**Hand-over note: small four-axis servo robot arm, sold as a kit**

I visited a specialist maker of electronics kits who sells through school and hobby dealers. They want a small desk arm with a claw, which learners build themselves and then drive from a hobby controller. They expect to sell 2,000 a year. It's a cheap product: price decides whether a school buys one or ten.

What they need:

- **Work:** pick up light things such as wooden cubes from the desk, up to 20 g and 20 to 40 mm wide, and put them down elsewhere.
- **Reach:** 20 g at 150 mm from the turning axis, standing loose on the desk. At 200 mm it may be fastened to the bench.
- **Turn:** at least 150° about the base.
- **Level:** whatever the claw holds stays level within 5° as the arm moves, without the learner programming it.
- **Repeatability:** back to the same spot within 5 mm.
- **Size and mass:** base within 160 × 110 mm; arm no heavier than 250 g, so that it does no harm if it hits a hand or falls.
- **Supply:** the dealers' 5 V, 3 A adapter.
- **Controller:** the buyer adds an Uno-size board, which must screw to the base. Its 3.2 mm holes lie at (14.0, 2.5), (15.2, 50.8), (66.0, 7.6) and (66.0, 35.6) mm from the board's corner. The board isn't in our kit.
- **Building:** small screwdrivers only, with no glue pot and no soldering. Dealers want to replace any one broken piece without stocking expensive spares.
- **Use:** indoors, in lessons of an hour or so, with beginners who will stall it against the desk.

The designer's answer:

## What the 20 g really costs

The payload weighs 0.2 N; the arm's own claw weighs more. I budget 35 g for the claw with its drive, 15 g for the forearms and 25 g for the upper arm. The 250 g limit and the 5 V, 3 A adapter point to 9 g micro servos: 0.18 N m at stall and 0.65 A each, so four stalled together draw 2.6 A. I allow half of stall, 0.09 N m, for holding a load. Four 40 g standard servos would add 124 g and break the mass limit.

## Where the motors sit

| Choice | Taken | Alternative, and why it loses |
|---|---|---|
| Arm | Shoulder and elbow servos both in the turret; links drive the forearm and keep the claw level | A servo in each joint: at full reach the shoulder holds about 0.13 N m, over the 0.09 allowed, and levelling needs a fifth servo |
| Structure | 3 mm acrylic plates, laser cut | Moulding: tools for 27 shapes at 2,000 kits a year. Aluminium of 3 mm: the base plate alone goes from 35 to 79 g, which takes a 210 g arm past 250 g |
| Claw drive | Toothed wheels, 10 to 13 | Crank and link: the leverage changes with opening |
| Base bearing | The servo's own shaft | A wide slewing ring: stiffer, but more pieces in a cheap kit |

Because the claw never tilts, its load acts on each arm servo as if it hung at the wrist. The levelling links take the rest into the turret.

| Axis | Needed at full reach | Rated |
|---|---|---|
| Base | 0.0026 kg m² × 20 rad/s² = 0.05 N m | 0.09 |
| Shoulder, 12° above level | 0.69 N × 78 mm + 0.25 N × 40 mm = 0.06 N m | 0.09 |
| Elbow, forearm level | 0.54 N × 80 mm + 0.15 N × 40 mm = 0.05 N m | 0.09 |
| Claw | grip, below | 0.09 |

Upper arm and forearm are 80 mm between pivots. With the shoulder 16 mm ahead of the base axis and the grip 53.5 mm ahead of the wrist, the arm reaches 227 mm.

## Links that must not line up

The left servo turns a 33 mm crank; an 80 mm push rod carries its motion 1:1 to a 33 mm tail on the left forearm. If rod and crank line up, the drive is lost, so the controller must keep the forearm 20° to 155° below the upper arm's line. At 20° the rod's lever is 33 × sin 20° = 11.3 mm, so a stalled servo puts 16 N in the rod. The rod then passes the tip of the servo horn by 1.1 mm. A stay beside the crank makes a fork, so the pin isn't held from one side only.

Two more 80 mm links form the levelling parallelograms. The upper one runs in the right forearm's plane. With the forearm straight down their centre lines are 9 mm apart, so a 7.5 mm link and a 9 mm forearm leave 0.75 mm.

The right servo drives the right beam. A web joins that to the left beam, which turns on a fixed screw in an inner plate, so the arm is held on both sides.

## Joints made from screws and sheet

At most pivots an M3 screw forms its thread in the last plate, through a 2.6 mm hole, and the moving plate turns on it in a 3.1 mm hole. End play there is 0.15 mm, set by backing the screw off. The thread is only 3 mm long, but it needs about 380 N to pull out, against working loads of some tens of newtons.

Fixed joints in the turret and upper arm use tabs, held by M3 × 12 screws into captive nuts. The tab slots are 3.2 mm wide, so I specify extruded sheet gauged to 2.9 to 3.1 mm. Their corners are rounded to 0.25 mm, so that they start no crack.

## A claw on two gear pairs

The servo points down. Its 10-tooth wheel turns a 13-tooth wheel screwed under the right jaw, and teeth at the jaw roots turn the left jaw the other way. Rated torque gives 0.09 × 1.3 / 2 = 0.059 N m per jaw, or 1.6 N at the 37 mm tip. With friction of 0.3, two fingers hold about 0.95 N against 0.2 N. The servo runs 5° past shut to take up backlash.

## Keeping it on the desk

The base plate is 140 × 95 mm, with its feet at the very edge. The front tipping line lies 41 mm ahead of the base axis. Two holes with ring feet let the user screw the plate to the bench for long reaches.

The moment on the base servo's shaft is about 0.14 N m at full reach. I use a four-arm horn with one pair of arms along the robot arm. Its screws are 23 mm apart: 0.14 / 0.023 = 6 N, and under 10 N with prying.

## Pieces and how they are made

| Family | Plates | Material and process | What the process asks |
|---|---|---|---|
| Base plate, deck, three servo collars | 5 | Acrylic, laser cut | Flat outlines; every hole square to the sheet |
| Turret: sides, floor, cross plates, inner plate | 6 | Same | Tabs with 0.6 mm lead-ins |
| Beams, web, crank, stay, links, forearms, levelling plate | 11 | Same | Kerf compensation at the pivot holes |
| Claw plates, lugs, strap, jaws, wheels | 9 | Same; two also engraved 0.3 mm | Involute teeth of module 2.5, big enough to cut cleanly |
| Spacers | 3 | Same | Discs of 8.5 mm |

Bought: four servos with horns and screws, M3 screws and nuts, four nylon tubes, four nylon washers, four feet, two ring feet and two slips of 0.1 mm paper.

## Leads and building order

Each servo has its own lead and plug. They hang outside the frame with slack for the turn; the claw's needs a 150 mm extension to reach the controller. That extension isn't in the kit yet and must be added.

1. Clamp the base servo to the deck. Stand the deck on four 16 mm nylon tubes on the base plate, hold the stack together and drive the four long screws up through it from below. The tubes set the deck's height, which would otherwise take a setting block.
2. Stand the turret floor with its horn, the inner plate and the cross plates in a nest. Add the right side with its servo and right beam, then the web, the left beam, and the left side with its servo and fork. A slip of 0.1 mm paper on each side of the push rod keeps its play while the fork's pin is driven; both slips come in the kit.
3. Add forearms, levelling plate and links, then the claw.
4. Press the arm onto the base servo last and drive its centre screw from above, beside the inner plate.

Each servo is centred before its horn goes on, with the joint in mid-range. Any plate can be replaced singly. The centre screws of the shoulder and elbow horns are hidden: resetting the elbow's horn means taking the left side off, and resetting the shoulder's means taking off the right side with its beam.

## Check against the brief

| Target | Verdict |
|---|---|
| 20 g at 150 mm, loose | To be tested; estimated to stand out to 170 mm |
| 20 g at 200 mm, fastened | To be tested; the torque suffices out to 227 mm, but the base servo's plain shaft takes the whole tipping moment; if it gives, a slewing ring must carry that |
| Things 20 to 40 mm wide | To be tested; the tips open to about 85 mm, but the fingers hold a 40 mm cube some 12 mm behind its middle, so it may tip forward; if it does, the fingers must be redrawn to grip nearer its middle |
| Turn 150° | Met: 180°, less up to 9° because the horn goes on at the nearest tooth |
| Level within 5° | To be tested; estimated at 3.4° from the pivots at worst, and 1° more from the base servo's shaft |
| Repeat within 5 mm | To be tested; the plain servo shaft is the doubt: its 4 mm of nod leaves 1 mm for the servos' own backlash, which has to be worked out first |
| Base 160 × 110 mm | Met: 140 × 95 mm |
| 250 g | Met by estimate: 210 g |
| 5 V, 3 A | Met: 2.6 A with all four stalled, leaving 0.4 A for the board |
| Controller board | Met: four matching holes; the board's screws, nuts and spacers aren't in the kit yet and have to be added |
| Screwdrivers only | Missed: building also takes a nest for the turret and a peg for the fork, which have to be drawn and tried. No glue pot or soldering is needed. Both aids must come in the kit before release, so that the learner brings only screwdrivers; they add to its price |
| Single spares | Met: every plate unscrews and is a flat cut piece; the servos unscrew too and are a stock type |
| Hour-long lessons, stalling | Missed, and to be tested once mended; nothing in the arm limits how long a servo stalls, and 5 V × 0.65 A = 3.25 W soon overheats 9 g of servo. Before release each servo needs a self-resetting cut-out, at some cost; tests must show that it trips before the motor is harmed or the case can burn a finger, yet lets the claw keep its grip |
| Cheap | Not costed; no moulds or dies, but the kit has to be priced at 2,000 a year and the buyer asked for a limit |

Weak spots still open:

- Loaded and loose, the arm tips beyond about 170 mm. Empty at full reach it has only 1 to 2 mm to spare, on estimated masses, so the base plate must grow forward; the brief leaves 20 mm for that.
- The base servo's shaft runs in plain plastic, so the turret nods about 1°, or 4 mm at full reach. A slewing ring would cure this too.
- Screws under the claw touch the desk while the jaws are still 9 mm above it, so flat things can't be picked up. The buyer has to be asked whether they matter; if so, the jaws must go below the wheels.
- Acrylic cracks if screws are overtightened, and short threads wear with repeated rebuilding. The instructions must say how tight is enough, and tests how many rebuilds a thread lasts.
- There are no outside stops. The kit must come with a program for the buyer's board, still to be written, that keeps the turret within 90° to either side, the upper arm 12° to 132° above level, the forearm between 90° below level and 30° above and the claw's servo between 5° past shut and 95° open, holds the forearm 20° to 155° below the upper arm's line and keeps the claw off the desk. A learner's own program can still drive the arm past these limits, so turret, beams and crank need stops before release.

The model still lacks the nest, the peg, the paper slips, the stops, the claw's extension lead, the board's screws, nuts and spacers, and the servo cut-outs.

design.py (build123d, millimetres) builds the pieces and their assembly, and ends with product, the parts list, where each made piece names the folder of its shop programs. Its other words: bodies: what moves as one, the first standing still; joins: how the copies of a body hold; joints: a tree, each at 0 in the pose drawn; loops: pins that close a linkage; couples: gears, screws, belts and cables; cables: drawn only; order: each copy with the way it comes from, and how far; show: about six seconds of the product at work; carries: the load of its use; yearly: how many are made in a year; spec: the ratings, loads, sizes and flows of such a product; drives: what moves each axis; tools: tool points with their payload. Part 1 of 2:

FILE: design.py
"""Four-servo desk arm: a kit of laser-cut 3 mm black acrylic plates, M3 screws and 9 g servos.

Left and right are as seen from behind. Every plate is drawn flat, from z = 0 to its thickness.
"""
import math

from build123d import *


# Sheet, holes and fits
SHEET, SHEET_TOL = 3, 0.1  # extruded sheet, gauged before cutting; cast sheet scatters by more than the slots take
PLAY = 0.2  # round a tab or a nut
SLOT, SLOT_R = SHEET + PLAY, 0.25  # a slot's corners are round, so that they start no crack
END_PLAY = 0.15  # of a plate that turns; set by backing its screw off, so the sheet's scatter doesn't change it
FREE = END_PLAY / 2  # on each face
LAYER = SHEET + FREE
CLEAR_D = 3.2  # an M3 screw passes through it
PIVOT_D = 3.1  # turns on an M3 screw, 2.87 to 2.98 over its crests; more play would let the claw droop past 3 degrees
PILOT_D = 2.6  # an M3 screw forms its own thread in it, tight enough to stay as set; a smaller hole cracks acrylic
CORNER_R = 2
TAB_CHAMFER = 0.6  # leads a tab into its slot
HEAD_H = 2.4  # ISO 7045 M3
NUT_AF, NUT_H = 5.5, 2.4  # ISO 4032 M3
NUT_SEAT = 4  # from a plate's end to its captive nut
NUT_SLOT_L = 10
SPACER_D = 8.5
WASHER_D, WASHER_T = 7, 0.5  # black nylon, so that a stock screw reaches through its plate and no further

# SG90-size servo; origin on the shaft, in the face of the ears that bears on the plate
SERVO_L, SERVO_W = 23, 12.2  # the SG90's catalogue body
SERVO_MID = -5.3  # middle of the case, from the shaft
SERVO_FOOT, SERVO_TOP, BOSS_TOP = -18.4, 4.2, 8.8
EAR_L, EAR_T, EAR_PITCH = 32, 2.5, 28
CAP_H = 4.5
BOSS_D, IDLER_D, IDLER_X = 11.6, 5.4, -6.2
CASE_SCREW_INSET, CASE_SCREW_D, CASE_SCREW_L, CASE_HEAD_D, CASE_HEAD_H = 1.3, 1, 20, 1.9, 0.7
SPLINE_D, SPLINE_ROOT_D, SPLINE_TEETH, SPLINE_TOP = 4.8, 4.4, 20, 12.2  # micro servo spline
LEAD_Z, CORE_D, LEAD_SEAT = -14.5, 1.2, 1  # the lead leaves through a notch in the bottom cap's upper edge
SEAM, EAR_HOLE_D, EAR_SLIT = 0.25, 2, 1.1
CENTRE_SCREW_D, CENTRE_SCREW_L, CENTRE_HOLE_L = 2, 5, 5  # tapped in the output
WINDOW_L, WINDOW_W = SERVO_L + 0.3, SERVO_W + 0.3
NOTCH_L, NOTCH_W = 1.6, 4.6  # lets the lead through a collar
COLLAR_L, COLLAR_W, COLLAR_PITCH = 36, 26, 20
PLUG_L, PLUG_W, PLUG_T, PLUG_PITCH = 14, 7.9, 2.6, 2.54  # JR servo plug

# Horns: the hub passes through the driven plate, the arms lie on its far face
HUB_D, HUB_FOOT = 6.9, 9.2
DRIVEN_Z = 9.4  # near face of the driven plate
HORN_Z, HORN_T, HORN_R, HORN_TIP_D = DRIVEN_Z + SHEET, 1.5, 15, 4
SPLINE_GRIP = 0.02  # a horn is a tight push on its spline
HORN_SEAT = 13  # under the centre screw's head
HORN_SCREW_R, HORN_PILOT_D, HORN_CLEAR_D = 11.5, 1.5, 2.3
HORN_HOLE_D, HORN_HOLES = 1, (5.2, 7.2, 9.2, 13.6)
HUB_HOLE_D = HUB_D + 0.3
# Arms of the horns at base, shoulder, elbow and claw. The base's pair along the arm carries its tipping moment, 0.14 N m, with 9 N on a screw
HORN_ARMS = [(0, 90, 180, 270), (0, 180), (0, 180), (0,)]

# Base
BASE_L, BASE_W, BASE_FRONT, BASE_R = 140, 95, 43.5, 8
DIAMOND, DIAMOND_R = 58, 3
POST_PITCH, POST_L = 48, 22
TUBE_D, TUBE_L = 6, POST_L - 2 * SHEET  # nylon tubes on the post screws carry the deck at its height
DECK, DECK_R = 58, 4
BOARD_HOLE_D = 3.2
UNO_HOLES = [(13.97, 2.54), (15.24, 50.8), (66.04, 7.62), (66.04, 35.56)]  # Arduino Uno R3, from its corner, components up
UNO_AT, UNO_TURN = (-38.7, -34), 90  # it lies face up, its sockets to the right
SPARE_HOLES = [(-92, -39), (-80, -34.5), (-92, 19.5), (-84.5, 32), (-56.5, 32), (-59.5, 26.5), (-44, 26)]
BENCH_HOLES = [(-45.5, 40), (-45.5, -40)]  # for the user's 3 mm screws; a ring foot under each takes the screw's pull, so that the plate isn't bent
FOOT_D, FOOT_H, SOLE_D = 8, 3, 6.7
FOOT_RIM, FRONT_FOOT_ANGLE, REAR_FOOT_X = 0.2, 50, -84  # the feet stand at the plate's very edge, for the widest footing
BASE_Z = FOOT_H
DECK_Z = BASE_Z + POST_L - SHEET

# Turret; x and z from the shoulder axis, y from the base axis
SHOULDER_X, SHOULDER_Z = 16, BASE_Z + 56
SIDE_Y = 26.9  # outer faces
INSIDE_Y = SIDE_Y - SHEET
SIDE_FRONT, SIDE_REAR, SIDE_FOOT, SIDE_TOP = 16, -44, -31.5, 13
BROW_Z, NAPE_Z = 11, 11  # where the right side's slopes begin
LEVEL_REAR, LEVEL_FRONT = (-35.5, 19), (9, 17)  # short sides of the two levelling parallelograms
SIDE_EAR_R = 4.5
CROSS_X = (12, -40)
CROSS_Z, CROSS_H, CROSS_TAB = -20.5, 18, 5
FLOOR_Z = DECK_Z + DRIVEN_Z - SHOULDER_Z
FLOOR_TAB, FLOOR_TAB_X = 11, (2, -30)
TIE_WINDOW, TIE_WINDOW_AT = (SLOT, 7), (-27, -3)
INNER_BOSS_R, INNER_SWEEP_R, INNER_SWEEP_FROM = 6, 60, 130
INNER_TAB, INNER_FOOT = 8, 4
ARCH_W, ARCH_H = 10, 10  # lets the base horn's centre screw in
HORN_ROOM = 0.5  # between the inner plate and the base horn's arms
BEAM_GAP = 0.3  # on each side of the left beam's hub; the sheet's scatter closes it by 0.15 at most
FORK_GAP = 0.1  # on each side of the push rod, between crank and stay
STAY_HOLE_D = 3.4  # round the axle; takes up what the elbow servo stands off it

# Arm
LINK, TAIL = 80, 33
LINK_W, FOREARM_W, BEAM_W, CRANK_W = 7.5, 9, 11, 9
HUB_BOSS_D, HORN_TAIL_D = 12, 7
WEB_FROM, WEB_TO = 9, 69.5
RIGHT_TABS, LEFT_TABS = [(23, 28.5), (62, WEB_TO)], [(WEB_FROM, 17), (62, WEB_TO)]
WEB_TAB_L = SHEET - 0.3  # ends under the face of the thinnest beam, because the forearms sweep over it
RIGHT_WEB_SCREW, LEFT_WEB_SCREW = 36, 48
WEB_WINDOW, WEB_WINDOWS_X = (3.5, 8.5), (24.5, 58.5)
WEB_RELIEF = (17, 3.6)  # clears the horn and its screw
LEVEL_BOSS_R, LEVEL_EYE_R = 5.5, 4.2
LEVEL_HOLLOWS = (13, 62, 40)  # front, top and rear edge

# The right face of each plate, across the arm
DRIVEN_Y = SIDE_Y - DRIVEN_Z
CRANK_Y = DRIVEN_Y - SHEET
ROD_Y = CRANK_Y - FORK_GAP - SHEET
STAY_Y = ROD_Y - FORK_GAP - SHEET
LEFT_BEAM_Y = STAY_Y - BEAM_GAP - SHEET
LEFT_FOREARM_Y = LEFT_BEAM_Y + LAYER
INNER_Y = LEFT_BEAM_Y - BEAM_GAP - SHEET  # a PH0 driver passes beside it, straight down the base axis
RIGHT_BEAM_Y = -DRIVEN_Y
RIGHT_FOREARM_Y = RIGHT_BEAM_Y - LAYER
LEVEL_Y = RIGHT_FOREARM_Y - LAYER
REAR_LINK_Y = -SIDE_Y - LAYER
WEB_W = LEFT_BEAM_Y - RIGHT_BEAM_Y - SHEET
ARM_Y = LEFT_BEAM_Y - WEB_W / 2  # middle of web and claw

# Claw; from the wrist axis, in the middle of the servo's ears
CLAW_W, CLAW_L, CLAW_R = WEB_W + 2 * SHEET, 38.5, 3
CLAW_TAPER = 1  # on each side of collar and claw plate, behind the lugs; leads the upper link past their edges as the forearm rises
CLAW_SCREWS = (32, 17.4)
RELIEF_W, RELIEF_DEPTH = 2, 0.3  # engraved for the wrist screws, which are thicker than the servo's ears
LUG_Y = WEB_W / 2 - LAYER  # inner faces; a spacer fills the gap from the tall lug to its link
LUG_L, LUG_BAR_L = 12, 28  # the bars reach under the heads of the claw's screws
LUG_H = EAR_T + 2 * SHEET
LUG_NECK_W, LUG_EYE_D = 6, 8
JAW_X, JAW_Y = 32.5, 10.2
NOSE_R, FLARE_X = 4, 6
STRAP_W = 9
MODULE, PRESSURE_ANGLE = 2.5, 20
JAW_TEETH, JAW_TIP_R, JAW_ROOT_R = 8, 12.2, 7.6
PINION_TEETH, PINION_TIP_R, PINION_ROOT_R = 10, 14.8, 10  # count of teeth
WHEEL_TEETH, WHEEL_TIP_R, WHEEL_ROOT_R, WHEEL_CUT_TEETH = 13, 18.3, 13.5, 8  # count of teeth
LEFT_JAW_PHASE = 10
PINION_ARM_L, PINION_ARM_W, PINION_ARM_ANGLE, PINION_CUT_TEETH = 17, 5.5, 82, 7  # the arm passes under the left forearm at its steepest
FINGER_L, FINGER_KNEE, FINGER_BACK, FINGER_FACE = 37, 25, 4.8, 4.6
POCKET_FROM, POCKET_TO, BITE_FROM = 10.5, 21, 26.5
SERRATIONS, SERRATION_H = 3, 0.9
FINGER_LAND, FINGER_TIP_R = 1.5, 0.5  # a flat, rounded tip, so that it neither chips nor pricks
TIE_AT = (10, 0)  # the bare screw that ties the jaw wheel to the right jaw
LOBE_AT, LOBE_R = (5.5, -9.5), 4.2  # a second screw clamps the two through a spacer
CLAW_PLATE_Z = -EAR_T / 2 - SHEET
JAW_Z = CLAW_PLATE_Z - LAYER
STRAP_Z = JAW_Z - LAYER
WHEEL_SPACER_Z = JAW_Z - SHEET
WHEEL_Z = WHEEL_SPACER_Z - WASHER_T - SHEET  # clear of the strap, and level with the pinion within 0.2
GRIP_X = JAW_X + POCKET_TO

# Pose: the turret's turn to the left, and the angles of upper arm and forearm above the level
YAW, UPPER_ARM, FOREARM = -19, 85, 13
# The servos' travel in the controller, in the same angles; the claw's runs on past shut, which takes up the backlash and squeezes
YAW_LIMITS, UPPER_ARM_LIMITS, FOREARM_LIMITS, CLAW_LIMITS = (-90, 90), (12, 132), (-90, 30), (-5, 95)
FOLD_LIMITS = (20, 155)  # how far the controller lets the forearm fall below the line of the upper arm


def polar(r, angle, origin=(0, 0)):
    return (origin[0] + r * math.cos(math.radians(angle)), origin[1] + r * math.sin(math.radians(angle)))


def bearing(a, b):
    return math.degrees(math.atan2(b[1] - a[1], b[0] - a[0]))


def tangent_point(point, centre, r, hand):
    """Where a line from the point touches the circle."""
    return polar(r, bearing(centre, point) + hand * math.degrees(math.acos(r / math.dist(point, centre))), centre)


def hollow_ends(a, ra, b, rb, r):
    """Ends of a hollow arc of radius r that touches two bosses, on the right of the way from a to b."""
    d = math.dist(a, b)
    swing = math.degrees(math.acos((d * d + (r + ra) ** 2 - (r + rb) ** 2) / (2 * d * (r + ra))))
    centre = polar(r + ra, bearing(a, b) - swing, a)
    return polar(ra, bearing(a, centre), a), polar(rb, bearing(b, centre), b)


def holes(d, *points):
    with Locations(*points):
        Circle(d / 2, mode=Mode.SUBTRACT)


def windows(length, width, *points):
    with Locations(*points):
        Rectangle(length, width, mode=Mode.SUBTRACT)


def slots(length, width, *points):
    with Locations(*points):
        RectangleRounded(length, width, SLOT_R, mode=Mode.SUBTRACT)


def bar(start, end, width):
    with Locations(((start + end) / 2, 0)):
        SlotCenterToCenter(end - start, width)


def tab(x, y, heading, width, length=SHEET):
    """A tab that stands out from the edge at (x, y)."""
    half = [(0, width / 2), (length - TAB_CHAMFER, width / 2), (length, width / 2 - TAB_CHAMFER)]
    with Locations(Location((x, y), heading)):
        Polygon(*[(u, -v) for u, v in half], *half[::-1], align=None)


def nut_slot(x, y, heading):
    """A T-slot for an M3 screw and its captive nut, running in from the edge at (x, y)."""
    with Locations(Location((x, y), heading)):
        windows(NUT_SLOT_L, SLOT, (NUT_SLOT_L / 2, 0))
        with Locations((NUT_SEAT + (NUT_H + PLAY) / 2, 0)):
            RectangleRounded(NUT_H + PLAY, NUT_AF + PLAY, SLOT_R, mode=Mode.SUBTRACT)


def servo_seat(d):
    """The window for a servo whose shaft is at the origin, and the holes for its collar's screws."""
    windows(WINDOW_L, WINDOW_W, (SERVO_MID, 0))
    holes(d, (SERVO_MID, COLLAR_PITCH / 2), (SERVO_MID, -COLLAR_PITCH / 2))


def horn_seat(*angles):
    holes(HUB_HOLE_D, (0, 0))
    holes(HORN_CLEAR_D, *[polar(HORN_SCREW_R, a) for a in angles])


def tooth(teeth, tip_r, root_r):
    """One involute tooth along +x, with radial flanks under the base circle."""
    base_r = MODULE * teeth / 2 * math.cos(math.radians(PRESSURE_ANGLE))

    def roll(angle):
        return math.degrees(math.tan(angle) - angle)

    def flank(r, side):
        return polar(r, side * (90 / teeth + roll(math.radians(PRESSURE_ANGLE)) - roll(math.acos(min(base_r / r, 1)))))

    radii = [root_r - 1, base_r, (base_r + tip_r) / 2, tip_r]
    with BuildSketch(mode=Mode.PRIVATE) as sketch:
        with BuildLine():
            for side in (1, -1):
                Line(flank(radii[0], side), flank(base_r, side))
                ThreePointArc(*[flank(r, side) for r in radii[1:]])
            ThreePointArc(flank(tip_r, 1), (tip_r, 0), flank(tip_r, -1))
            Line(flank(radii[0], 1), flank(radii[0], -1))
        make_face()
    return sketch.sketch


def gear(teeth, tip_r, root_r, first, count):
    """A root disc with count teeth, from the angle first on."""
    one = tooth(teeth, tip_r, root_r)
    Circle(root_r)
    for k in range(count):
        add(one, rotation=first + k * 360 / teeth)


def finger(hand):
    """A serrated finger that closes on the claw's middle line, which lies at hand * JAW_Y."""
    def serrated(x0, x1, y):
        steps = 2 * SERRATIONS
        return [(x0 + (x1 - x0) * k / steps, y - SERRATION_H * (k % 2)) for k in range(steps + 1)]

    bite = JAW_Y - 0.05
    edge = [(0, -FINGER_BACK), (FINGER_KNEE, -FINGER_BACK), (FINGER_L, bite), *serrated(FINGER_L - FINGER_LAND, BITE_FROM, bite),
            *serrated(POCKET_TO, POCKET_FROM, FINGER_FACE + SERRATION_H / 2), (0, FINGER_FACE)]
    with BuildSketch(mode=Mode.PRIVATE) as outline:
        Polygon(*[(x, hand * y) for x, y in edge][::hand], align=None)
        fillet(outline.vertices().sort_by(Axis.X)[-1], FINGER_TIP_R)
    return outline.sketch


def side_slots():
    """What both turret sides share: servo seat, slots for cross plates and floor, and screw holes."""
    servo_seat(PILOT_D)
    for x in CROSS_X:
        slots(SLOT, CROSS_TAB + PLAY, *[(x, CROSS_Z + s * (CROSS_H - CROSS_TAB) / 2) for s in (1, -1)])
        holes(CLEAR_D, (x, CROSS_Z))
    slots(FLOOR_TAB + PLAY, SLOT, *[(x, FLOOR_Z + SHEET / 2) for x in FLOOR_TAB_X])


def claw_window():
    """The servo's window, widened on both sides for the wrist lugs."""
    windows(WINDOW_L, WINDOW_W, (0, 0))
    windows(LUG_L + PLAY, 2 * (LUG_Y + SHEET) + PLAY, (0, 0))


def spline_points(grow=0):
    return [polar((SPLINE_ROOT_D if k % 2 else SPLINE_D) / 2 + grow, k * 180 / SPLINE_TEETH) for k in range(2 * SPLINE_TEETH)]


def grid(dx, dy, x=0):
    return [(x + sx * dx / 2, sy * dy / 2) for sx in (1, -1) for sy in (1, -1)]


CLAW_TAIL = [(-CLAW_L / 2, CLAW_W / 2 - CLAW_TAPER), (-LUG_L / 2, CLAW_W / 2)]
POSTS = grid(POST_PITCH, POST_PITCH)
FRONT_FOOT = polar(BASE_R - FOOT_RIM - FOOT_D / 2, FRONT_FOOT_ANGLE, (BASE_FRONT - BASE_R, BASE_W / 2 - BASE_R))
FEET = [(x, side * y) for x, y in (FRONT_FOOT, (REAR_FOOT_X, BASE_W / 2 - FOOT_RIM - FOOT_D / 2)) for side in (1, -1)]
CASE_SCREWS = grid(SERVO_L - 2 * CASE_SCREW_INSET, SERVO_W - 2 * CASE_SCREW_INSET, SERVO_MID)
BETWEEN_FRONT, BETWEEN_REAR = CROSS_X[0] - SHEET / 2, CROSS_X[1] + SHEET / 2  # inner faces of the cross plates


# ---------------------------------------------------------------- base

def make_base_plate():
    with BuildPart() as plate:
        with BuildSketch():
            with Locations((BASE_FRONT - BASE_L / 2, 0)):
                RectangleRounded(BASE_L, BASE_W, BASE_R)
            RectangleRounded(DIAMOND, DIAMOND, DIAMOND_R, rotation=45, mode=Mode.SUBTRACT)
            holes(CLEAR_D, *POSTS)
            holes(BOARD_HOLE_D, *SPARE_HOLES, *BENCH_HOLES)
            with Locations(Location(UNO_AT, UNO_TURN)):
                holes(BOARD_HOLE_D, *UNO_HOLES)
        extrude(amount=SHEET)
    return plate.part


def make_deck():
    with BuildPart() as plate:
        with BuildSketch():
            RectangleRounded(DECK, DECK, DECK_R)
            servo_seat(PILOT_D)
            holes(PILOT_D, *POSTS)
        extrude(amount=SHEET)
    return plate.part


def make_servo_collar():
    with BuildPart() as plate:
        with BuildSketch():
            with Locations((SERVO_MID, 0)):
                RectangleRounded(COLLAR_L, COLLAR_W, CORNER_R)
            servo_seat(CLEAR_D)
            windows(2 * NOTCH_L, NOTCH_W, (SERVO_MID + WINDOW_L / 2, 0))
        extrude(amount=SHEET)
    return plate.part


# ---------------------------------------------------------------- turret

def make_turret_floor():
    # Origin on the base axis; the notches take the inner plate's feet
    with BuildPart() as plate:
        with BuildSketch():
            with Locations((SHOULDER_X, 0)):
                with Locations(((BETWEEN_FRONT + BETWEEN_REAR) / 2, 0)):
                    Rectangle(BETWEEN_FRONT - BETWEEN_REAR, 2 * INSIDE_Y)
                for x in FLOOR_TAB_X:
                    tab(x, INSIDE_Y, 90, FLOOR_TAB)
                    tab(x, -INSIDE_Y, -90, FLOOR_TAB)
                windows(2 * INNER_FOOT + PLAY, SLOT, *[(x, INNER_Y + SHEET / 2) for x in (BETWEEN_FRONT, BETWEEN_REAR)])
            horn_seat(*HORN_ARMS[0])
        extrude(amount=SHEET)
    return plate.part


def make_left_side():
    with BuildPart() as plate:
        with BuildSketch():
            with Locations(((SIDE_FRONT + SIDE_REAR) / 2, (SIDE_TOP + SIDE_FOOT) / 2)):
                RectangleRounded(SIDE_FRONT - SIDE_REAR, SIDE_TOP - SIDE_FOOT, CORNER_R)
            side_slots()
            windows(*TIE_WINDOW, TIE_WINDOW_AT)
        extrude(amount=SHEET)
    return plate.part


def make_right_side():
    brow, nape = (SIDE_FRONT, BROW_Z), (SIDE_REAR, NAPE_Z)
    ear_front, ear_rear = tangent_point(brow, LEVEL_REAR, SIDE_EAR_R, 1), tangent_point(nape, LEVEL_REAR, SIDE_EAR_R, -1)
    with BuildPart() as plate:
        with BuildSketch() as outline:
            with BuildLine():
                Polyline(ear_rear, nape, (SIDE_REAR, SIDE_FOOT), (SIDE_FRONT, SIDE_FOOT), brow, ear_front)
                RadiusArc(ear_front, ear_rear, -SIDE_EAR_R)
            make_face()
            fillet(outline.vertices().sort_by(Axis.Y)[:4], CORNER_R)
            side_slots()
            holes(PILOT_D, LEVEL_REAR)
        extrude(amount=SHEET)
    return plate.part


def make_cross_plate():
    """Drawn with x across the turret."""
    with BuildPart() as plate:
        with BuildSketch():
            Rectangle(2 * INSIDE_Y, CROSS_H)
            for x, y in grid(2 * INSIDE_Y, CROSS_H - CROSS_TAB):
                tab(x, y, 0 if x > 0 else 180, CROSS_TAB)
            nut_slot(INSIDE_Y, 0, 180)
            nut_slot(-INSIDE_Y, 0, 0)
            slots(SLOT, INNER_TAB + PLAY, (INNER_Y + SHEET / 2, 0))
        extrude(amount=SHEET)
    return plate.part


def make_inner_plate():
    """Carries the axle of the left beam and the crank stay: a screw drawn tight in it, which never turns."""
    sole, top = FLOOR_Z + SHEET, CROSS_Z + CROSS_H / 2
    front, rear = (BETWEEN_FRONT, top), (BETWEEN_REAR, top)
    boss_front, boss_rear = tangent_point(front, (0, 0), INNER_BOSS_R, 1), polar(INNER_BOSS_R, INNER_SWEEP_FROM)
    with BuildPart() as plate:
        with BuildSketch():
            with BuildLine():
                Polyline(rear, (BETWEEN_REAR, FLOOR_Z), (BETWEEN_FRONT, FLOOR_Z), front, boss_front)
                RadiusArc(boss_front, boss_rear, -INNER_BOSS_R)
                RadiusArc(boss_rear, rear, INNER_SWEEP_R)
            make_face()
            tab(BETWEEN_FRONT, CROSS_Z, 0, INNER_TAB)
            tab(BETWEEN_REAR, CROSS_Z, 180, INNER_TAB)
            windows(BETWEEN_FRONT - BETWEEN_REAR - 2 * INNER_FOOT, 2 * SHEET, ((BETWEEN_FRONT + BETWEEN_REAR) / 2, FLOOR_Z))
            with Locations((-SHOULDER_X, sole)):
                RectangleRounded(2 * (HORN_R + HORN_ROOM), 2 * (HORN_T + HORN_ROOM), HORN_ROOM, mode=Mode.SUBTRACT)
                RectangleRounded(ARCH_W, 2 * ARCH_H, CORNER_R, mode=Mode.SUBTRACT)
            holes(PILOT_D, (0, 0))
        extrude(amount=SHEET)
    return plate.part


# ---------------------------------------------------------------- arm

def make_right_beam():
    with BuildPart() as plate:
        with BuildSketch():
            bar(0, LINK, BEAM_W)
            bar(-HORN_SCREW_R, 0, HORN_TAIL_D)
            Circle(HUB_BOSS_D / 2)
            horn_seat(*HORN_ARMS[1])
            for a, b in RIGHT_TABS:
                slots(b - a + PLAY, SLOT, ((a + b) / 2, 0))
            holes(CLEAR_D, (RIGHT_WEB_SCREW, 0))
            holes(PILOT_D, (LINK, 0))
        extrude(amount=SHEET)
    return plate.part


def make_left_beam():
    with BuildPart() as plate:
        with BuildSketch():
            bar(0, LINK, BEAM_W)
            for a, b in LEFT_TABS:
                slots(b - a + PLAY, SLOT, ((a + b) / 2, 0))
            holes(CLEAR_D, (0, 0), (LEFT_WEB_SCREW, 0))
            holes(PILOT_D, (LINK, 0))
        extrude(amount=SHEET)
    return plate.part


def make_web():
    with BuildPart() as plate:
        with BuildSketch():
            with Locations(((WEB_FROM + WEB_TO) / 2, 0)):
                Rectangle(WEB_TO - WEB_FROM, WEB_W)
            for side, tabs in ((-1, RIGHT_TABS), (1, LEFT_TABS)):
                for a, b in tabs:
                    tab((a + b) / 2, side * WEB_W / 2, side * 90, b - a, WEB_TAB_L)
            windows(2 * WEB_RELIEF[0], 2 * WEB_RELIEF[1], (0, -WEB_W / 2))
            windows(*WEB_WINDOW, *[(x, 0) for x in WEB_WINDOWS_X])
            nut_slot(RIGHT_WEB_SCREW, -WEB_W / 2, 90)
            nut_slot(LEFT_WEB_SCREW, WEB_W / 2, -90)
        extrude(amount=SHEET)
    return plate.part


def make_crank():
    with BuildPart() as plate:
        with BuildSketch():
            bar(0, TAIL, CRANK_W)
            bar(-HORN_SCREW_R, 0, HORN_TAIL_D)
            Circle(HUB_BOSS_D / 2)
            horn_seat(*HORN_ARMS[2])
            holes(PILOT_D, (TAIL, 0))
        extrude(amount=SHEET)
    return plate.part


def make_crank_stay():
    """Runs beside the crank. The pin forms its thread in both, so they make one fork that holds the push rod captive."""
    with BuildPart() as plate:
        with BuildSketch():
            bar(0, TAIL, CRANK_W)
            holes(STAY_HOLE_D, (0, 0))
            holes(PILOT_D, (TAIL, 0))
        extrude(amount=SHEET)
    return plate.part


def make_long_link():
    """The push rod and both levelling links."""
    with BuildPart() as plate:
        with BuildSketch():
            bar(0, LINK, LINK_W)
            holes(PIVOT_D, (0, 0), (LINK, 0))
        extrude(amount=SHEET)
    return plate.part


def make_left_forearm():
    with BuildPart() as plate:
        with BuildSketch():
            bar(-TAIL, LINK, FOREARM_W)
            holes(PIVOT_D, (0, 0), (LINK, 0))
            holes(PILOT_D, (-TAIL, 0))
        extrude(amount=SHEET)
    return plate.part


def make_right_forearm():
    with BuildPart() as plate:
        with BuildSketch():
            bar(0, LINK, FOREARM_W)
            holes(PIVOT_D, (0, 0), (LINK, 0))
        extrude(amount=SHEET)
    return plate.part


def make_levelling_plate():
    bosses = [((0, 0), LEVEL_BOSS_R), (LEVEL_FRONT, LEVEL_EYE_R), (LEVEL_REAR, LEVEL_EYE_R)]
    edges = [hollow_ends(*bosses[k], *bosses[(k + 1) % 3], r) for k, r in enumerate(LEVEL_HOLLOWS)]
    with BuildPart() as plate:
        with BuildSketch():
            with BuildLine():
                for k, r in enumerate(LEVEL_HOLLOWS):
                    RadiusArc(*edges[k], r)
                    Line(edges[k - 1][1], edges[k][0])
            make_face()
            for centre, r in bosses:
                with Locations(centre):
                    Circle(r)
            holes(PIVOT_D, (0, 0))
            holes(PILOT_D, LEVEL_FRONT, LEVEL_REAR)
        extrude(amount=SHEET)
    return plate.part


def make_spacer():
    with BuildPart() as plate:
        with BuildSketch():
            Circle(SPACER_D / 2)
            holes(CLEAR_D, (0, 0))
        extrude(amount=SHEET)
    return plate.part


# ---------------------------------------------------------------- claw

def make_claw_collar():
    half = [*CLAW_TAIL, (CLAW_L / 2, CLAW_W / 2)]
    with BuildPart() as plate:
        with BuildSketch() as outline:
            Polygon(*[(x, -y) for x, y in half], *half[::-1], align=None)
            corners = outline.vertices().group_by(Axis.X)
            fillet(corners[0] + corners[-1], CLAW_R)
            claw_window()
            windows(2 * NOTCH_L, NOTCH_W, (WINDOW_L / 2, 0))
            holes(CLEAR_D, *grid(*CLAW_SCREWS))
        extrude(amount=SHEET)
        with BuildSketch(Plane.XY.offset(SHEET)):
            Rectangle(RELIEF_W, CLAW_W)
        extrude(amount=-RELIEF_DEPTH, mode=Mode.SUBTRACT)
    return plate.part


def make_claw_plate():
    half = [*CLAW_TAIL, (FLARE_X, CLAW_W / 2), (JAW_X + NOSE_R, JAW_Y + NOSE_R)]
    with BuildPart() as plate:
        with BuildSketch() as outline:
            Polygon(*[(x, -y) for x, y in half], *half[::-1], align=None)
            corners = outline.vertices().group_by(Axis.X)
            fillet(corners[0] + corners[-1], CLAW_R)
            claw_window()
            holes(PILOT_D, *grid(*CLAW_SCREWS))
            holes(PIVOT_D, (JAW_X, JAW_Y), (JAW_X, -JAW_Y))
        extrude(amount=SHEET)
        with BuildSketch(Plane.XY.offset(SHEET)):
            Rectangle(RELIEF_W, CLAW_W)
        extrude(amount=-RELIEF_DEPTH, mode=Mode.SUBTRACT)
    return plate.part


def make_short_lug():
    """Its bar is clamped between collar and claw plate, beside the servo's ears."""
    with BuildPart() as plate:
        with BuildSketch():
            Rectangle(LUG_L, LUG_H)
            Rectangle(LUG_BAR_L, EAR_T)
            holes(PILOT_D, (0, 0))
        extrude(amount=SHEET)
    return plate.part


def make_tall_lug():
    with BuildPart() as plate:
        with BuildSketch():
            Rectangle(LUG_L, LUG_H)
            Rectangle(LUG_BAR_L, EAR_T)
            with Locations(Location((0, 0), bearing((0, 0), LEVEL_FRONT))):
                bar(0, math.hypot(*LEVEL_FRONT), LUG_NECK_W)
            with Locations(LEVEL_FRONT):
                Circle(LUG_EYE_D / 2)
            holes(PILOT_D, (0, 0), LEVEL_FRONT)
        extrude(amount=SHEET)
    return plate.part


def make_jaw_strap():
    with BuildPart() as plate:
        with BuildSketch():
            bar(-JAW_Y, JAW_Y, STRAP_W)
            holes(PILOT_D, (JAW_Y, 0), (-JAW_Y, 0))
        extrude(amount=SHEET)
    return plate.part


def make_left_jaw():
    with BuildPart() as plate:
        with BuildSketch():
            gear(JAW_TEETH, JAW_TIP_R, JAW_ROOT_R, LEFT_JAW_PHASE + 360 / JAW_TEETH, JAW_TEETH - 1)
            add(finger(-1))
            holes(PIVOT_D, (0, 0))
        extrude(amount=SHEET)
    return plate.part


def make_right_jaw():
    """Its teeth stand half a pitch off the left jaw's; two screws from the jaw wheel go into finger and lobe."""
    with BuildPart() as plate:
        with BuildSketch():
            gear(JAW_TEETH, JAW_TIP_R, JAW_ROOT_R, 540 / JAW_TEETH - LEFT_JAW_PHASE, JAW_TEETH - 3)
            add(finger(1))
            with Locations(Location((0, 0), bearing((0, 0), LOBE_AT))):
                bar(0, math.hypot(*LOBE_AT), 2 * LOBE_R)
            holes(PIVOT_D, (0, 0))
            holes(PILOT_D, TIE_AT, LOBE_AT)
        extrude(amount=SHEET)
    return plate.part


def make_claw_pinion():
    """Drawn as seen from below. One tooth is drawn out to an arm for the horn's screw; two behind it are left off."""
    with BuildPart() as plate:
        with BuildSketch():
            gear(PINION_TEETH, PINION_TIP_R, PINION_ROOT_R, 360 / PINION_TEETH, PINION_CUT_TEETH)
            bar(0, PINION_ARM_L - PINION_ARM_W / 2, PINION_ARM_W)
            horn_seat(*HORN_ARMS[3])
        extrude(amount=SHEET)
    return plate.part


def make_jaw_wheel():
    """Toothed where the pinion meets it; a gap faces the pinion's nearest tooth when the jaws are shut."""
    mesh = bearing((-SERVO_MID, 0), (JAW_X, -JAW_Y))
    past = (PINION_ARM_ANGLE - mesh) % (360 / PINION_TEETH)
    first = 180 + mesh - (past * PINION_TEETH + 180) / WHEEL_TEETH
    with BuildPart() as plate:
        with BuildSketch():
            gear(WHEEL_TEETH, WHEEL_TIP_R, WHEEL_ROOT_R, first, WHEEL_CUT_TEETH)
            with Locations(LOBE_AT):
                Circle(LOBE_R)
            holes(CLEAR_D, (0, 0), LOBE_AT)
            holes(PILOT_D, TIE_AT)
        extrude(amount=SHEET)
    return plate.part


# ---------------------------------------------------------------- bought parts

def make_servo_case():
    with BuildPart() as case:
        with BuildSketch(Plane.XY.offset(SERVO_FOOT)):
            with Locations((SERVO_MID, 0)):
                RectangleRounded(SERVO_L, SERVO_W, 0.8)
        extrude(amount=SERVO_TOP - SERVO_FOOT)
        with BuildSketch(*[Plane.XY.offset(z) for z in (SERVO_FOOT + CAP_H, -EAR_T - 1)]):
            with Locations((SERVO_MID, 0)):
                Rectangle(SERVO_L + 1, SERVO_W + 1)
                RectangleRounded(SERVO_L - 2 * SEAM, SERVO_W - 2 * SEAM, 0.6, mode=Mode.SUBTRACT)
        extrude(amount=SEAM, mode=Mode.SUBTRACT)
        with BuildSketch():
            with Locations((SERVO_MID, 0)):
                RectangleRounded(EAR_L, SERVO_W, 1)
                for s in (1, -1):
                    holes(EAR_HOLE_D, (s * EAR_PITCH / 2, 0))
                    windows(EAR_L - EAR_PITCH, EAR_SLIT, (s * EAR_L / 2, 0))
        extrude(amount=-EAR_T)
        with BuildSketch(Plane.XY.offset(SERVO_TOP)):
            Circle(BOSS_D / 2)
            bar(IDLER_X, 0, IDLER_D)
        extrude(amount=BOSS_TOP - SERVO_TOP)
        chamfer(case.faces().sort_by(Axis.Z)[-1].edges(), 0.3)
        with BuildSketch(Plane.XY.offset(SERVO_TOP)):
            Circle(SPLINE_D / 2 + 0.05)
        extrude(amount=BOSS_TOP - SERVO_TOP, mode=Mode.SUBTRACT)
        with Locations(*[Pos(x, y, SERVO_FOOT) * Rot(180, 0, 0) for x, y in CASE_SCREWS]):
            CounterBoreHole(0.4 * CASE_SCREW_D, CASE_HEAD_D / 2 + 0.05, CASE_HEAD_H, CASE_SCREW_L + 1.5)
        with Locations((SERVO_MID + SERVO_L / 2, 0, LEAD_Z)):
            Box(2 * LEAD_SEAT, 3 * CORE_D + PLAY, CORE_D + PLAY, mode=Mode.SUBTRACT)
    return case.part


def make_servo_output():
    with BuildPart() as shaft:
        with BuildSketch(Plane.XY.offset(SERVO_TOP)):
            Circle(SPLINE_D / 2)
        extrude(amount=HUB_FOOT - SERVO_TOP)
        with BuildSketch(Plane.XY.offset(HUB_FOOT)):
            Polygon(*spline_points(), align=None)
        extrude(amount=SPLINE_TOP - HUB_FOOT)
        with Locations((0, 0, SPLINE_TOP)):
            Hole(CENTRE_SCREW_D / 2, CENTRE_HOLE_L)
    return shaft.part


def horn(*angles):
    with BuildPart() as part:
        with BuildSketch(Plane.XY.offset(HORN_Z)):
            Circle(HUB_D / 2)
            for angle in angles:
                with Locations(Location((0, 0), angle)):
                    tip = HORN_R - HORN_TIP_D / 2
                    Polygon((0, -HUB_D / 2 + 0.4), (tip, -HORN_TIP_D / 2), (tip, HORN_TIP_D / 2), (0, HUB_D / 2 - 0.4), align=None)
                    with Locations((tip, 0)):
                        Circle(HORN_TIP_D / 2)
                    holes(HORN_PILOT_D, (HORN_SCREW_R, 0))
                    holes(HORN_HOLE_D, *[(r, 0) for r in HORN_HOLES])
        extrude(amount=HORN_T)
        with BuildSketch(Plane.XY.offset(HUB_FOOT)):
            Circle(HUB_D / 2)
        extrude(amount=HORN_Z - HUB_FOOT)
        with BuildSketch(Plane.XY.offset(HUB_FOOT)):
            Polygon(*spline_points(-SPLINE_GRIP / 2), align=None)
        extrude(amount=SPLINE_TOP - HUB_FOOT, mode=Mode.SUBTRACT)
        with Locations((0, 0, HORN_Z + HORN_T)):
            CounterBoreHole(1.1, 2.3, HORN_Z + HORN_T - HORN_SEAT)
    return part.part


def make_cross_horn():
    return horn(*HORN_ARMS[0])


def make_double_horn():
    return horn(*HORN_ARMS[1])


def make_single_horn():
    return horn(*HORN_ARMS[3])


def make_servo_plug():
    """Three sockets at 2.54 mm; the lead enters at x = 0."""
    with BuildPart() as plug:
        Box(PLUG_L, PLUG_W, PLUG_T, align=(Align.MIN, Align.CENTER, Align.CENTER))
        chamfer(plug.edges().filter_by(Axis.X).group_by(Axis.Z)[0], 0.5)
        for y in (-PLUG_PITCH, 0, PLUG_PITCH):
            with Locations((PLUG_L, y, 0)):
                Box(12, 0.9, 0.9, mode=Mode.SUBTRACT)
            with Locations((PLUG_L - 5, y, PLUG_T / 2)):
                Box(3, 1.5, 0.8, mode=Mode.SUBTRACT)
    return plug.part


def make_pan_screw(d, length, head_d=5.6, head_h=HEAD_H, point=False):
    """Cross-recess pan head; the shank points to -z."""
    tip = [(0, -length), (0.2, -length), (d / 2, 0.8 * d - length)] if point else [(0, -length), (0.38 * d, -length), (d / 2, 0.12 * d - length)]
    with BuildPart() as screw:
        with BuildSketch(Plane.XZ):
            with BuildLine():
                Polyline((0.28 * head_d, head_h), (0, head_h), *tip, (d / 2, 0), (head_d / 2, 0), (head_d / 2, 0.42 * head_h))
                RadiusArc((head_d / 2, 0.42 * head_h), (0.28 * head_d, head_h), -0.32 * head_d)
            make_face()
        revolve(axis=Axis.Z)
        for plane in (Plane.XZ, Plane.YZ):
            with BuildSketch(plane):
                Polygon((-0.27 * head_d, head_h), (-0.08 * head_d, 0.3 * head_h), (0.08 * head_d, 0.3 * head_h), (0.27 * head_d, head_h), align=None)
            extrude(amount=0.06 * head_d, both=True, mode=Mode.SUBTRACT)
    return screw.part


def make_washer():
    with BuildPart() as washer:
        with BuildSketch():
            Circle(WASHER_D / 2)
            holes(CLEAR_D, (0, 0))
        extrude(amount=WASHER_T)
    return washer.part


def make_post_tube():
    with BuildPart() as tube:
        with BuildSketch():
            Circle(TUBE_D / 2)
            holes(CLEAR_D, (0, 0))
        extrude(amount=TUBE_L)
    return tube.part


def make_foot():
    with BuildPart() as foot:
        Cone(SOLE_D / 2, FOOT_D / 2, FOOT_H, align=(Align.CENTER, Align.CENTER, Align.MAX))
    return foot.part


def make_ring_foot():
    with BuildPart() as foot:
        add(make_foot())
        Hole(BOARD_HOLE_D / 2)
    return foot.part


def make_nut():
    with BuildPart() as nut:
        with BuildSketch():
            RegularPolygon(NUT_AF / 2, 6, major_radius=False)
        extrude(amount=NUT_H)
        with BuildSketch(Plane.XZ):
            Polygon((1.5, 0), (NUT_AF / 2, 0), (3.3, 0.32), (3.3, NUT_H - 0.32), (NUT_AF / 2, NUT_H), (1.5, NUT_H), align=None)
        revolve(axis=Axis.Z, mode=Mode.INTERSECT)
    return nut.part


# ---------------------------------------------------------------- places

ELBOW = polar(LINK, UPPER_ARM)
WRIST = polar(LINK, FOREARM, ELBOW)
CRANK_PIN, TAIL_PIN = polar(-TAIL, FOREARM), polar(-TAIL, FOREARM, ELBOW)
LEVEL_REAR_PIN, LEVEL_FRONT_PIN = polar(LINK, UPPER_ARM, LEVEL_REAR), polar(LINK, UPPER_ARM, LEVEL_FRONT)
LUG_PIN = polar(LINK, FOREARM, LEVEL_FRONT_PIN)

TURRET = Rot(0, 0, YAW) * Pos(SHOULDER_X, 0, SHOULDER_Z)
CLAW = TURRET * Pos(WRIST[0], ARM_Y, WRIST[1])
RIGHT_JAW = CLAW * Pos(JAW_X, -JAW_Y, 0)
WEB = TURRET * Pos(0, ARM_Y, 0) * Rot(0, -UPPER_ARM, 0)
FLIP = Rot(180, 0, 0)


def facing_left(at, y, angle=0):
    """A place on the turret whose z points to the left; its x stands at the angle above the level."""
    return TURRET * Pos(at[0], y, at[1]) * Rot(-90, 0, 0) * Rot(0, 0, -angle)


def facing_right(at, y, angle=0):
    return TURRET * Pos(at[0], y, at[1]) * Rot(90, 0, 0) * Rot(0, 0, angle)


def upright(at, y, angle=0):
    """The place of a plate that stands along the arm with its right face at y."""
    return facing_right(at, y + SHEET, angle)


def point(place, *offset):
    return [round(v, 3) for v in (place * Pos(*offset or (0, 0, 0))).position]


def way(place, *direction):
    return [round(v, 5) for v in (place * Pos(*direction)).position - place.position]

# Base, shoulder, elbow and claw: each servo's case, and its output as turned
SERVOS = [Pos(0, 0, DECK_Z) * Rot(0, 0, 180), facing_left((0, 0), -SIDE_Y), facing_right((0, 0), SIDE_Y), CLAW * Pos(-SERVO_MID, 0, -EAR_T / 2) * FLIP]
OUTPUTS = [SERVOS[0] * Rot(0, 0, YAW), facing_left((0, 0), -SIDE_Y, UPPER_ARM), facing_right((0, 0), SIDE_Y, FOREARM), SERVOS[3] * Rot(0, 0, -PINION_ARM_ANGLE)]
COLLAR_SCREWS = [servo * Pos(SERVO_MID, s * COLLAR_PITCH / 2, -EAR_T - SHEET) * FLIP for servo in SERVOS[:3] for s in (1, -1)]
HORN_SCREWS = [out * Pos(*polar(HORN_SCREW_R, angle), DRIVEN_Z) * FLIP for out, arms in zip(OUTPUTS, HORN_ARMS) for angle in arms]
# Screws into captive nuts: turret front right, rear right, front left, rear left; web right, web left
JOINERS = [*[facing_right((x, CROSS_Z), -SIDE_Y) for x in CROSS_X], *[facing_left((x, CROSS_Z), SIDE_Y) for x in CROSS_X],
           facing_right(polar(RIGHT_WEB_SCREW, UPPER_ARM), RIGHT_BEAM_Y, UPPER_ARM + 90), facing_left(polar(LEFT_WEB_SCREW, UPPER_ARM), LEFT_BEAM_Y + SHEET, UPPER_ARM + 90)]
# Screws on washers: left wrist, right wrist, tall lug
ON_WASHERS = [facing_left(WRIST, LEFT_FOREARM_Y + SHEET + FREE), facing_right(WRIST, RIGHT_FOREARM_Y - FREE), facing_right(LUG_PIN, RIGHT_FOREARM_Y - FREE)]
FLAT, ON_EDGE = Pos(0, 0, PLUG_T / 2), Pos(0, 0, PLUG_W / 2) * Rot(90, 0, 0)
PLUGS = [Pos(x, y, 0) * Rot(0, 0, heading) * lying for x, y, heading, lying in [(19, 94, 80, ON_EDGE), (26, 6, 135, FLAT), (144, 16, 30, FLAT), (62, -39, 30, ON_EDGE)]]
# The way of each lead from its servo to its plug: x, y, z and the ribbon's roll. The claw's falls outside the jaw wheel and behind the open right jaw
LEAD_WAYS = [
    [(-16, 0, 8, 0), (-31, -7, 12, 0), (-36, -21, 18, 0), (-30, -37, 19, 0), (-17, -49, 14, 0), (-4, -56, 6, 0), (5, -52, 1.2, 0), (2, -43, 1.2, 0),
     (-12, -33, 1.2, 0), (-22, -14, 1.2, 0), (-19, 6, 1.2, 0), (-4, 30, 1.2, 0), (10, 56, 1.2, 0), (16, 77, 3, 50)],
    [(17, -49, 59, 90), (28, -47, 63, 90), (37, -41, 67, 80), (48, -36, 63, 50), (55, -37, 51, 20), (59, -46, 37, 0), (64, -58, 22, 0), (68, -66, 10, 0),
     (76, -66, 4, 0), (81, -54, 8, 0), (78, -37, 12, 0), (66, -19, 7, 0), (50, -5, 1.2, 0), (38, -2, 1.2, 0)],
    [(43, 25, 57, 90), (48, 8, 52, 90), (47, -11, 50, 90), (41, -29, 47, 90), (33, -43, 42, 80), (27, -51, 30, 60), (29, -55, 17, 40), (40, -56, 7, 20),
     (55, -52, 3, 10), (78, -42, 1.2, 0), (98, -22, 1.2, 0), (120, 1, 5, 0), (134, 10, 3, 0)],
    [(112, -45, 169, 0), (118, -54, 167, 0), (117, -67, 162, -10), (111, -76, 152, -40), (104, -76, 140, -90), (79, -56, 95, -100),
     (68, -51, 73, -100), (54, -52, 56, -100), (40, -57, 43, -100), (30, -61, 33, -110), (33, -61, 24, -110), (45, -54, 18, -100), (54, -45, 8, -90)],
]

if __name__ == "__main__":
    link, spacer, collar, cross, nut = make_long_link(), make_spacer(), make_servo_collar(), make_cross_plate(), make_nut()
    case, output, double_horn, plug = make_servo_case(), make_servo_output(), make_double_horn(), make_servo_plug()
    washer, foot, ring_foot, post_tube = make_washer(), make_foot(), make_ring_foot(), make_post_tube()
    case_screw = make_pan_screw(CASE_SCREW_D, CASE_SCREW_L, CASE_HEAD_D, CASE_HEAD_H, point=True)
    m3 = {length: make_pan_screw(3, length) for length in (6, 8, 10, 12, 14, POST_L)}
    centre_screw, horn_screw = make_pan_screw(CENTRE_SCREW_D, CENTRE_SCREW_L, 4, 1.6), make_pan_screw(2, 6, 3.8, 1.66, point=True)
    assembly = Compound(children=[
        Pos(0, 0, BASE_Z) * make_base_plate(),  # Base plate-1
        SERVOS[0] * make_deck(),  # Deck-1
        *[servo * Pos(0, 0, -EAR_T - SHEET) * collar for servo in SERVOS[:3]],  # Servo collar
        TURRET * Pos(-SHOULDER_X, 0, FLOOR_Z) * make_turret_floor(),  # Turret floor-1
        upright((0, 0), INSIDE_Y) * make_left_side(),  # Left side-1
        upright((0, 0), -SIDE_Y) * make_right_side(),  # Right side-1
        *[TURRET * Pos(x - SHEET / 2, 0, CROSS_Z) * Plane.YZ.location * cross for x in CROSS_X],  # Cross plate
        upright((0, 0), INNER_Y) * make_inner_plate(),  # Inner plate-1
        upright((0, 0), RIGHT_BEAM_Y, UPPER_ARM) * make_right_beam(),  # Right beam-1
        upright((0, 0), LEFT_BEAM_Y, UPPER_ARM) * make_left_beam(),  # Left beam-1
        WEB * Pos(0, 0, -SHEET / 2) * make_web(),  # Web-1
        upright((0, 0), CRANK_Y, FOREARM + 180) * make_crank(),  # Crank-1
        upright((0, 0), STAY_Y, FOREARM + 180) * make_crank_stay(),  # Crank stay-1
        upright(CRANK_PIN, ROD_Y, UPPER_ARM) * link,  # Long link-1
        upright(LEVEL_REAR, REAR_LINK_Y, UPPER_ARM) * link,  # Long link-2
        upright(LEVEL_FRONT_PIN, RIGHT_FOREARM_Y, FOREARM) * link,  # Long link-3
        upright(ELBOW, LEFT_FOREARM_Y, FOREARM) * make_left_forearm(),  # Left forearm-1
        upright(ELBOW, RIGHT_FOREARM_Y, FOREARM) * make_right_forearm(),  # Right forearm-1
        upright(ELBOW, LEVEL_Y) * make_levelling_plate(),  # Levelling plate-1
        upright(LEVEL_REAR_PIN, LEVEL_Y - LAYER) * spacer,  # Spacer-1
        upright(LUG_PIN, RIGHT_FOREARM_Y + LAYER) * spacer,  # Spacer-2
        RIGHT_JAW * Pos(*LOBE_AT, WHEEL_SPACER_Z) * spacer,  # Spacer-3
        CLAW * Pos(0, 0, EAR_T / 2 + SHEET) * FLIP * make_claw_collar(),  # Claw collar-1
        CLAW * Pos(0, 0, CLAW_PLATE_Z) * make_claw_plate(),  # Claw plate-1
        upright(WRIST, ARM_Y + LUG_Y) * make_short_lug(),  # Short lug-1
        upright(WRIST, ARM_Y - LUG_Y - SHEET) * make_tall_lug(),  # Tall lug-1
        CLAW * Pos(JAW_X, 0, STRAP_Z) * Rot(0, 0, 90) * make_jaw_strap(),  # Jaw strap-1
        CLAW * Pos(JAW_X, JAW_Y, JAW_Z) * make_left_jaw(),  # Left jaw-1
        RIGHT_JAW * Pos(0, 0, JAW_Z) * make_right_jaw(),  # Right jaw-1
        RIGHT_JAW * Pos(0, 0, WHEEL_Z) * make_jaw_wheel(),  # Jaw wheel-1
        OUTPUTS[3] * Pos(0, 0, DRIVEN_Z) * make_claw_pinion(),  # Claw pinion-1
        *[servo * case for servo in SERVOS],  # Servo case
        *[servo * Pos(x, y, SERVO_FOOT + CASE_HEAD_H) * FLIP * case_screw for servo in SERVOS for x, y in CASE_SCREWS],  # Servo case screw
        *[out * output for out in OUTPUTS],  # Servo output
        *[Pos(x, y, BASE_Z) * foot for x, y in FEET],  # Foot
        *[Pos(x, y, BASE_Z) * ring_foot for x, y in BENCH_HOLES],  # Ring foot
        *[place * plug for place in PLUGS],  # Servo plug
        OUTPUTS[0] * make_cross_horn(),  # Cross horn-1
        *[out * double_horn for out in OUTPUTS[1:3]],  # Double horn
        OUTPUTS[3] * make_single_horn(),  # Single horn-1
        *[out * Pos(0, 0, HORN_SEAT) * centre_screw for out in OUTPUTS],  # Centre screw
        *[place * horn_screw for place in HORN_SCREWS],  # Horn screw
        *[Pos(x, y, BASE_Z) * FLIP * m3[POST_L] for x, y in POSTS],  # Post screw
        *[Pos(x, y, BASE_Z + SHEET) * post_tube for x, y in POSTS],  # Post tube
        *[place * Pos(0, 0, -SHEET - NUT_SEAT - NUT_H) * nut for place in JOINERS],  # Nut
        *[place * m3[12] for place in JOINERS],  # Joining screw
        *[place * m3[8] for place in COLLAR_SCREWS],  # Screw M3x8
        *[CLAW * Pos(x, y, EAR_T / 2 + SHEET) * m3[8] for x, y in grid(*CLAW_SCREWS)],  # Screw M3x8
        facing_left(ELBOW, LEFT_FOREARM_Y + SHEET + FREE) * m3[6],  # Screw M3x6-1
        facing_left(TAIL_PIN, ROD_Y + SHEET + FREE) * m3[6],  # Screw M3x6-2
        facing_left(LEVEL_FRONT_PIN, RIGHT_FOREARM_Y + SHEET + FREE) * m3[6],  # Screw M3x6-3
        facing_right(LEVEL_REAR, REAR_LINK_Y - FREE) * m3[6],  # Screw M3x6-4
        facing_right((0, 0), INNER_Y) * m3[10],  # Screw M3x10-1
        facing_right(ELBOW, LEVEL_Y - FREE) * m3[10],  # Screw M3x10-2
        facing_right(LEVEL_REAR_PIN, REAR_LINK_Y - FREE) * m3[10],  # Screw M3x10-3
        CLAW * Pos(JAW_X, JAW_Y, -EAR_T / 2) * m3[10],  # Screw M3x10-4
        *[place * Pos(0, 0, WASHER_T) * m3[10] for place in ON_WASHERS],  # Screw M3x10
        facing_left(CRANK_PIN, DRIVEN_Y) * m3[10],  # Screw M3x10-8
        *[RIGHT_JAW * Pos(*at, WHEEL_Z) * FLIP * m3[10] for at in (TIE_AT, LOBE_AT)],  # Screw M3x10
        RIGHT_JAW * Pos(0, 0, -EAR_T / 2) * m3[14],  # Screw M3x14-1
        *[place * washer for place in ON_WASHERS],  # Washer
        RIGHT_JAW * Pos(*LOBE_AT, WHEEL_Z + SHEET) * washer,  # Washer-4
    ])


# ---------------------------------------------------------------- product

def copies(name, *numbers):
    return [f"{name}-{n}" for n in numbers]


def servo_fixed(n):
    return [f"Servo case-{n}", *copies("Servo case screw", *range(4 * n - 3, 4 * n + 1))]


def forming_screw(length):
    """A plain machine screw that forms its own thread in one sheet: about 380 N pull it out, and it carries 25 N at most."""
    threads = [{"male": True, "d": 3, "pitch": -0.5, "from": [0, 0, 0], "to": [0, 0, -length]}]
    return {"bought": f"pan head screw M3x{length}, cross recess, nickel plated", "material": "steel", "finish": "nickel", "grams": round(0.42 + 0.044 * length, 2), "threads": threads}


def pivot(name, on, moves, at, y, **more):
    return {"name": name, "type": "hinge", "on": on, "moves": moves, "at": point(facing_right(at, y)), "axis": TO_RIGHT, **more}


def pin(a, b, at, y):
    return {"between": [a, b], "at": point(facing_right(at, y)), "axis": TO_RIGHT}


def put(names, source=None, travel=30):
    return {"put": [names] if isinstance(names, str) else names, **({"from": source, "travel": travel} if source else {})}


def servo_steps(n, outside):
    """A servo goes into its plate, and its collar is screwed down on its ears."""
    return [put([*servo_fixed(n), f"Servo output-{n}"], outside), put(f"Servo collar-{n}", outside), put(copies("Screw M3x8", 2 * n - 1, 2 * n), outside)]


def horn_copies(n):
    """A servo's horn, then its screws."""
    before = sum(map(len, HORN_ARMS[:n - 1]))
    return [HORNS[n - 1], *copies("Horn screw", *range(before + 1, before + len(HORN_ARMS[n - 1]) + 1))]


def servo_turning(n):
    return [f"Servo output-{n}", f"Centre screw-{n}", *horn_copies(n)]


def horn_steps(n, plate, outward, inward):
    """A horn is screwed to its plate."""
    name, *screws = horn_copies(n)
    return [put(plate), put(name, outward), put(screws, inward)]


def joining_steps(n, nut_side, screw_side):
    return [put(f"Nut-{n}", nut_side), put(f"Joining screw-{n}", screw_side)]


def group(name, *steps):
    return {"group": name, "steps": list(steps)}


def travel(limits, drawn):
    return [limit - drawn for limit in limits]


def arm_to(upper_arm, forearm):
    """The moves of shoulder and elbow to these angles above the level."""
    assert FOLD_LIMITS[0] <= upper_arm - forearm <= FOLD_LIMITS[1]
    return {"shoulder": upper_arm - UPPER_ARM, "elbow": forearm - FOREARM}


def lead(n, carriers, hand):
    servo, plug, rows = SERVOS[n], PLUGS[n], LEAD_WAYS[n]
    start, end = Vector(point(servo, SERVO_MID + SERVO_L / 2 - LEAD_SEAT, 0, LEAD_Z)), plug.position
    spots = [start, *[Vector(row[:3]) for row in rows], end]
    along = [Vector(way(servo, 1, 0, 0)), *[(b - a).normalized() for a, b in zip(spots, spots[2:])], Vector(way(plug, 1, 0, 0))]
    across = [Vector(way(servo, 0, 1, 0)), *[Vector(UP).cross(t).normalized().rotate(Axis((0, 0, 0), t), row[3]) for t, row in zip(along[1:], rows)], Vector(way(plug, 0, 1, 0))]
    for k in (0, -1):
        across[k] *= math.copysign(1, across[k].dot(across[1 + 3 * k]))
    across[-1] *= PLUG_PITCH / CORE_D
    bodies = carriers + ["base"] * (len(spots) - len(carriers))
    return [{"d": CORE_D, "finish": colour, "through": [[body, list(p + a * side * CORE_D), list(t)] for body, p, t, a in zip(bodies, spots, along, across)]}
            for side, colour in zip((-hand, 0, hand), CORE_COLOURS)]


CORE_COLOURS = ["#6b3a2a plastic", "#c8281e plastic", "#f08a1c plastic"]  # ground, 5 V, pulse
UP, DOWN = [0, 0, 1], [0, 0, -1]
TO_LEFT, TO_RIGHT, AHEAD, BEHIND = way(TURRET, 0, 1, 0), way(TURRET, 0, -1, 0), way(TURRET, 1, 0, 0), way(TURRET, -1, 0, 0)
ACROSS_WEB = way(WEB, 0, 0, -1)
HORNS = ["Cross horn-1", "Double horn-1", "Double horn-2", "Single horn-1"]
PLATES = ["Base plate", "Deck", "Servo collar", "Turret floor", "Left side", "Right side", "Cross plate", "Inner plate", "Right beam", "Left beam", "Web",
          "Crank", "Crank stay", "Long link", "Left forearm", "Right forearm", "Levelling plate", "Spacer", "Claw collar", "Claw plate", "Short lug",
          "Tall lug", "Jaw strap", "Left jaw", "Right jaw", "Jaw wheel", "Claw pinion"]
SERVO = "SG90 micro servo 9 g, 4.8 to 6 V, 0.18 N m stall, with potentiometer and driver board"
STALL, SPEED, PAYLOAD = 0.18, 500, 0.02  # N m, degrees a second, kg

product = {
    "name": "Four-servo desk robot arm",
    "yearly": 2000,
    "pieces": {
        **{name: {"folder": name.lower().replace(" ", "_"), "material": "acrylic", "finish": "black plastic"} for name in PLATES},
        "Servo case": {"bought": SERVO, "material": "PC", "finish": "#183596 plastic", "grams": 8.2},
        "Servo case screw": {"bought": SERVO, "material": "steel", "finish": "nickel", "grams": 0.13,
                             "threads": [{"male": True, "d": CASE_SCREW_D, "pitch": -0.35, "from": [0, 0, 0], "to": [0, 0, -CASE_SCREW_L]}]},
        "Servo output": {"bought": SERVO, "material": "acetal (POM)", "finish": "white plastic", "grams": 0.3,
                         "threads": [{"male": False, "d": CENTRE_SCREW_D, "pitch": 0.4, "from": [0, 0, SPLINE_TOP], "to": [0, 0, SPLINE_TOP - CENTRE_HOLE_L]}]},
        "Servo plug": {"bought": "three-way servo plug, 2.54 mm, 5 V 3 A, on the servo's lead", "material": "PA6", "finish": "black plastic", "grams": 0.5},
        "Cross horn": {"bought": "four-arm horn for the SG90 spline", "material": "PA6", "finish": "white plastic", "grams": 0.5},
        "Double horn": {"bought": "double-arm horn for the SG90 spline", "material": "PA6", "finish": "white plastic", "grams": 0.3},
        "Single horn": {"bought": "single-arm horn for the SG90 spline", "material": "PA6", "finish": "white plastic", "grams": 0.2},
        "Centre screw": {"bought": f"ISO7045 M{CENTRE_SCREW_D}x{CENTRE_SCREW_L}", "finish": "nickel"},
        "Horn screw": {"bought": "TAPPING 2x6", "finish": "nickel"},
        "Joining screw": {"bought": "ISO7045 M3x12", "finish": "nickel"},
        "Washer": {"bought": "NYLON M3", "finish": "black plastic"},
        "Foot": {"bought": f"FOOT {FOOT_D}x{FOOT_H}", "finish": "black rubber"},
        "Ring foot": {"bought": f"self-adhesive rubber ring foot {FOOT_D} x {FOOT_H}, bore {BOARD_HOLE_D}", "material": "rubber", "finish": "black rubber", "grams": 0.12},
        "Nut": {"bought": "ISO4032 M3", "finish": "nickel"},
        "Post tube": {"bought": f"nylon spacer tube {TUBE_D} x {TUBE_L}, bore {CLEAR_D}", "material": "PA6", "finish": "black plastic", "grams": 0.37},
        "Post screw": forming_screw(POST_L),
        **{f"Screw M3x{length}": forming_screw(length) for length in (6, 8, 10, 14)},
    },
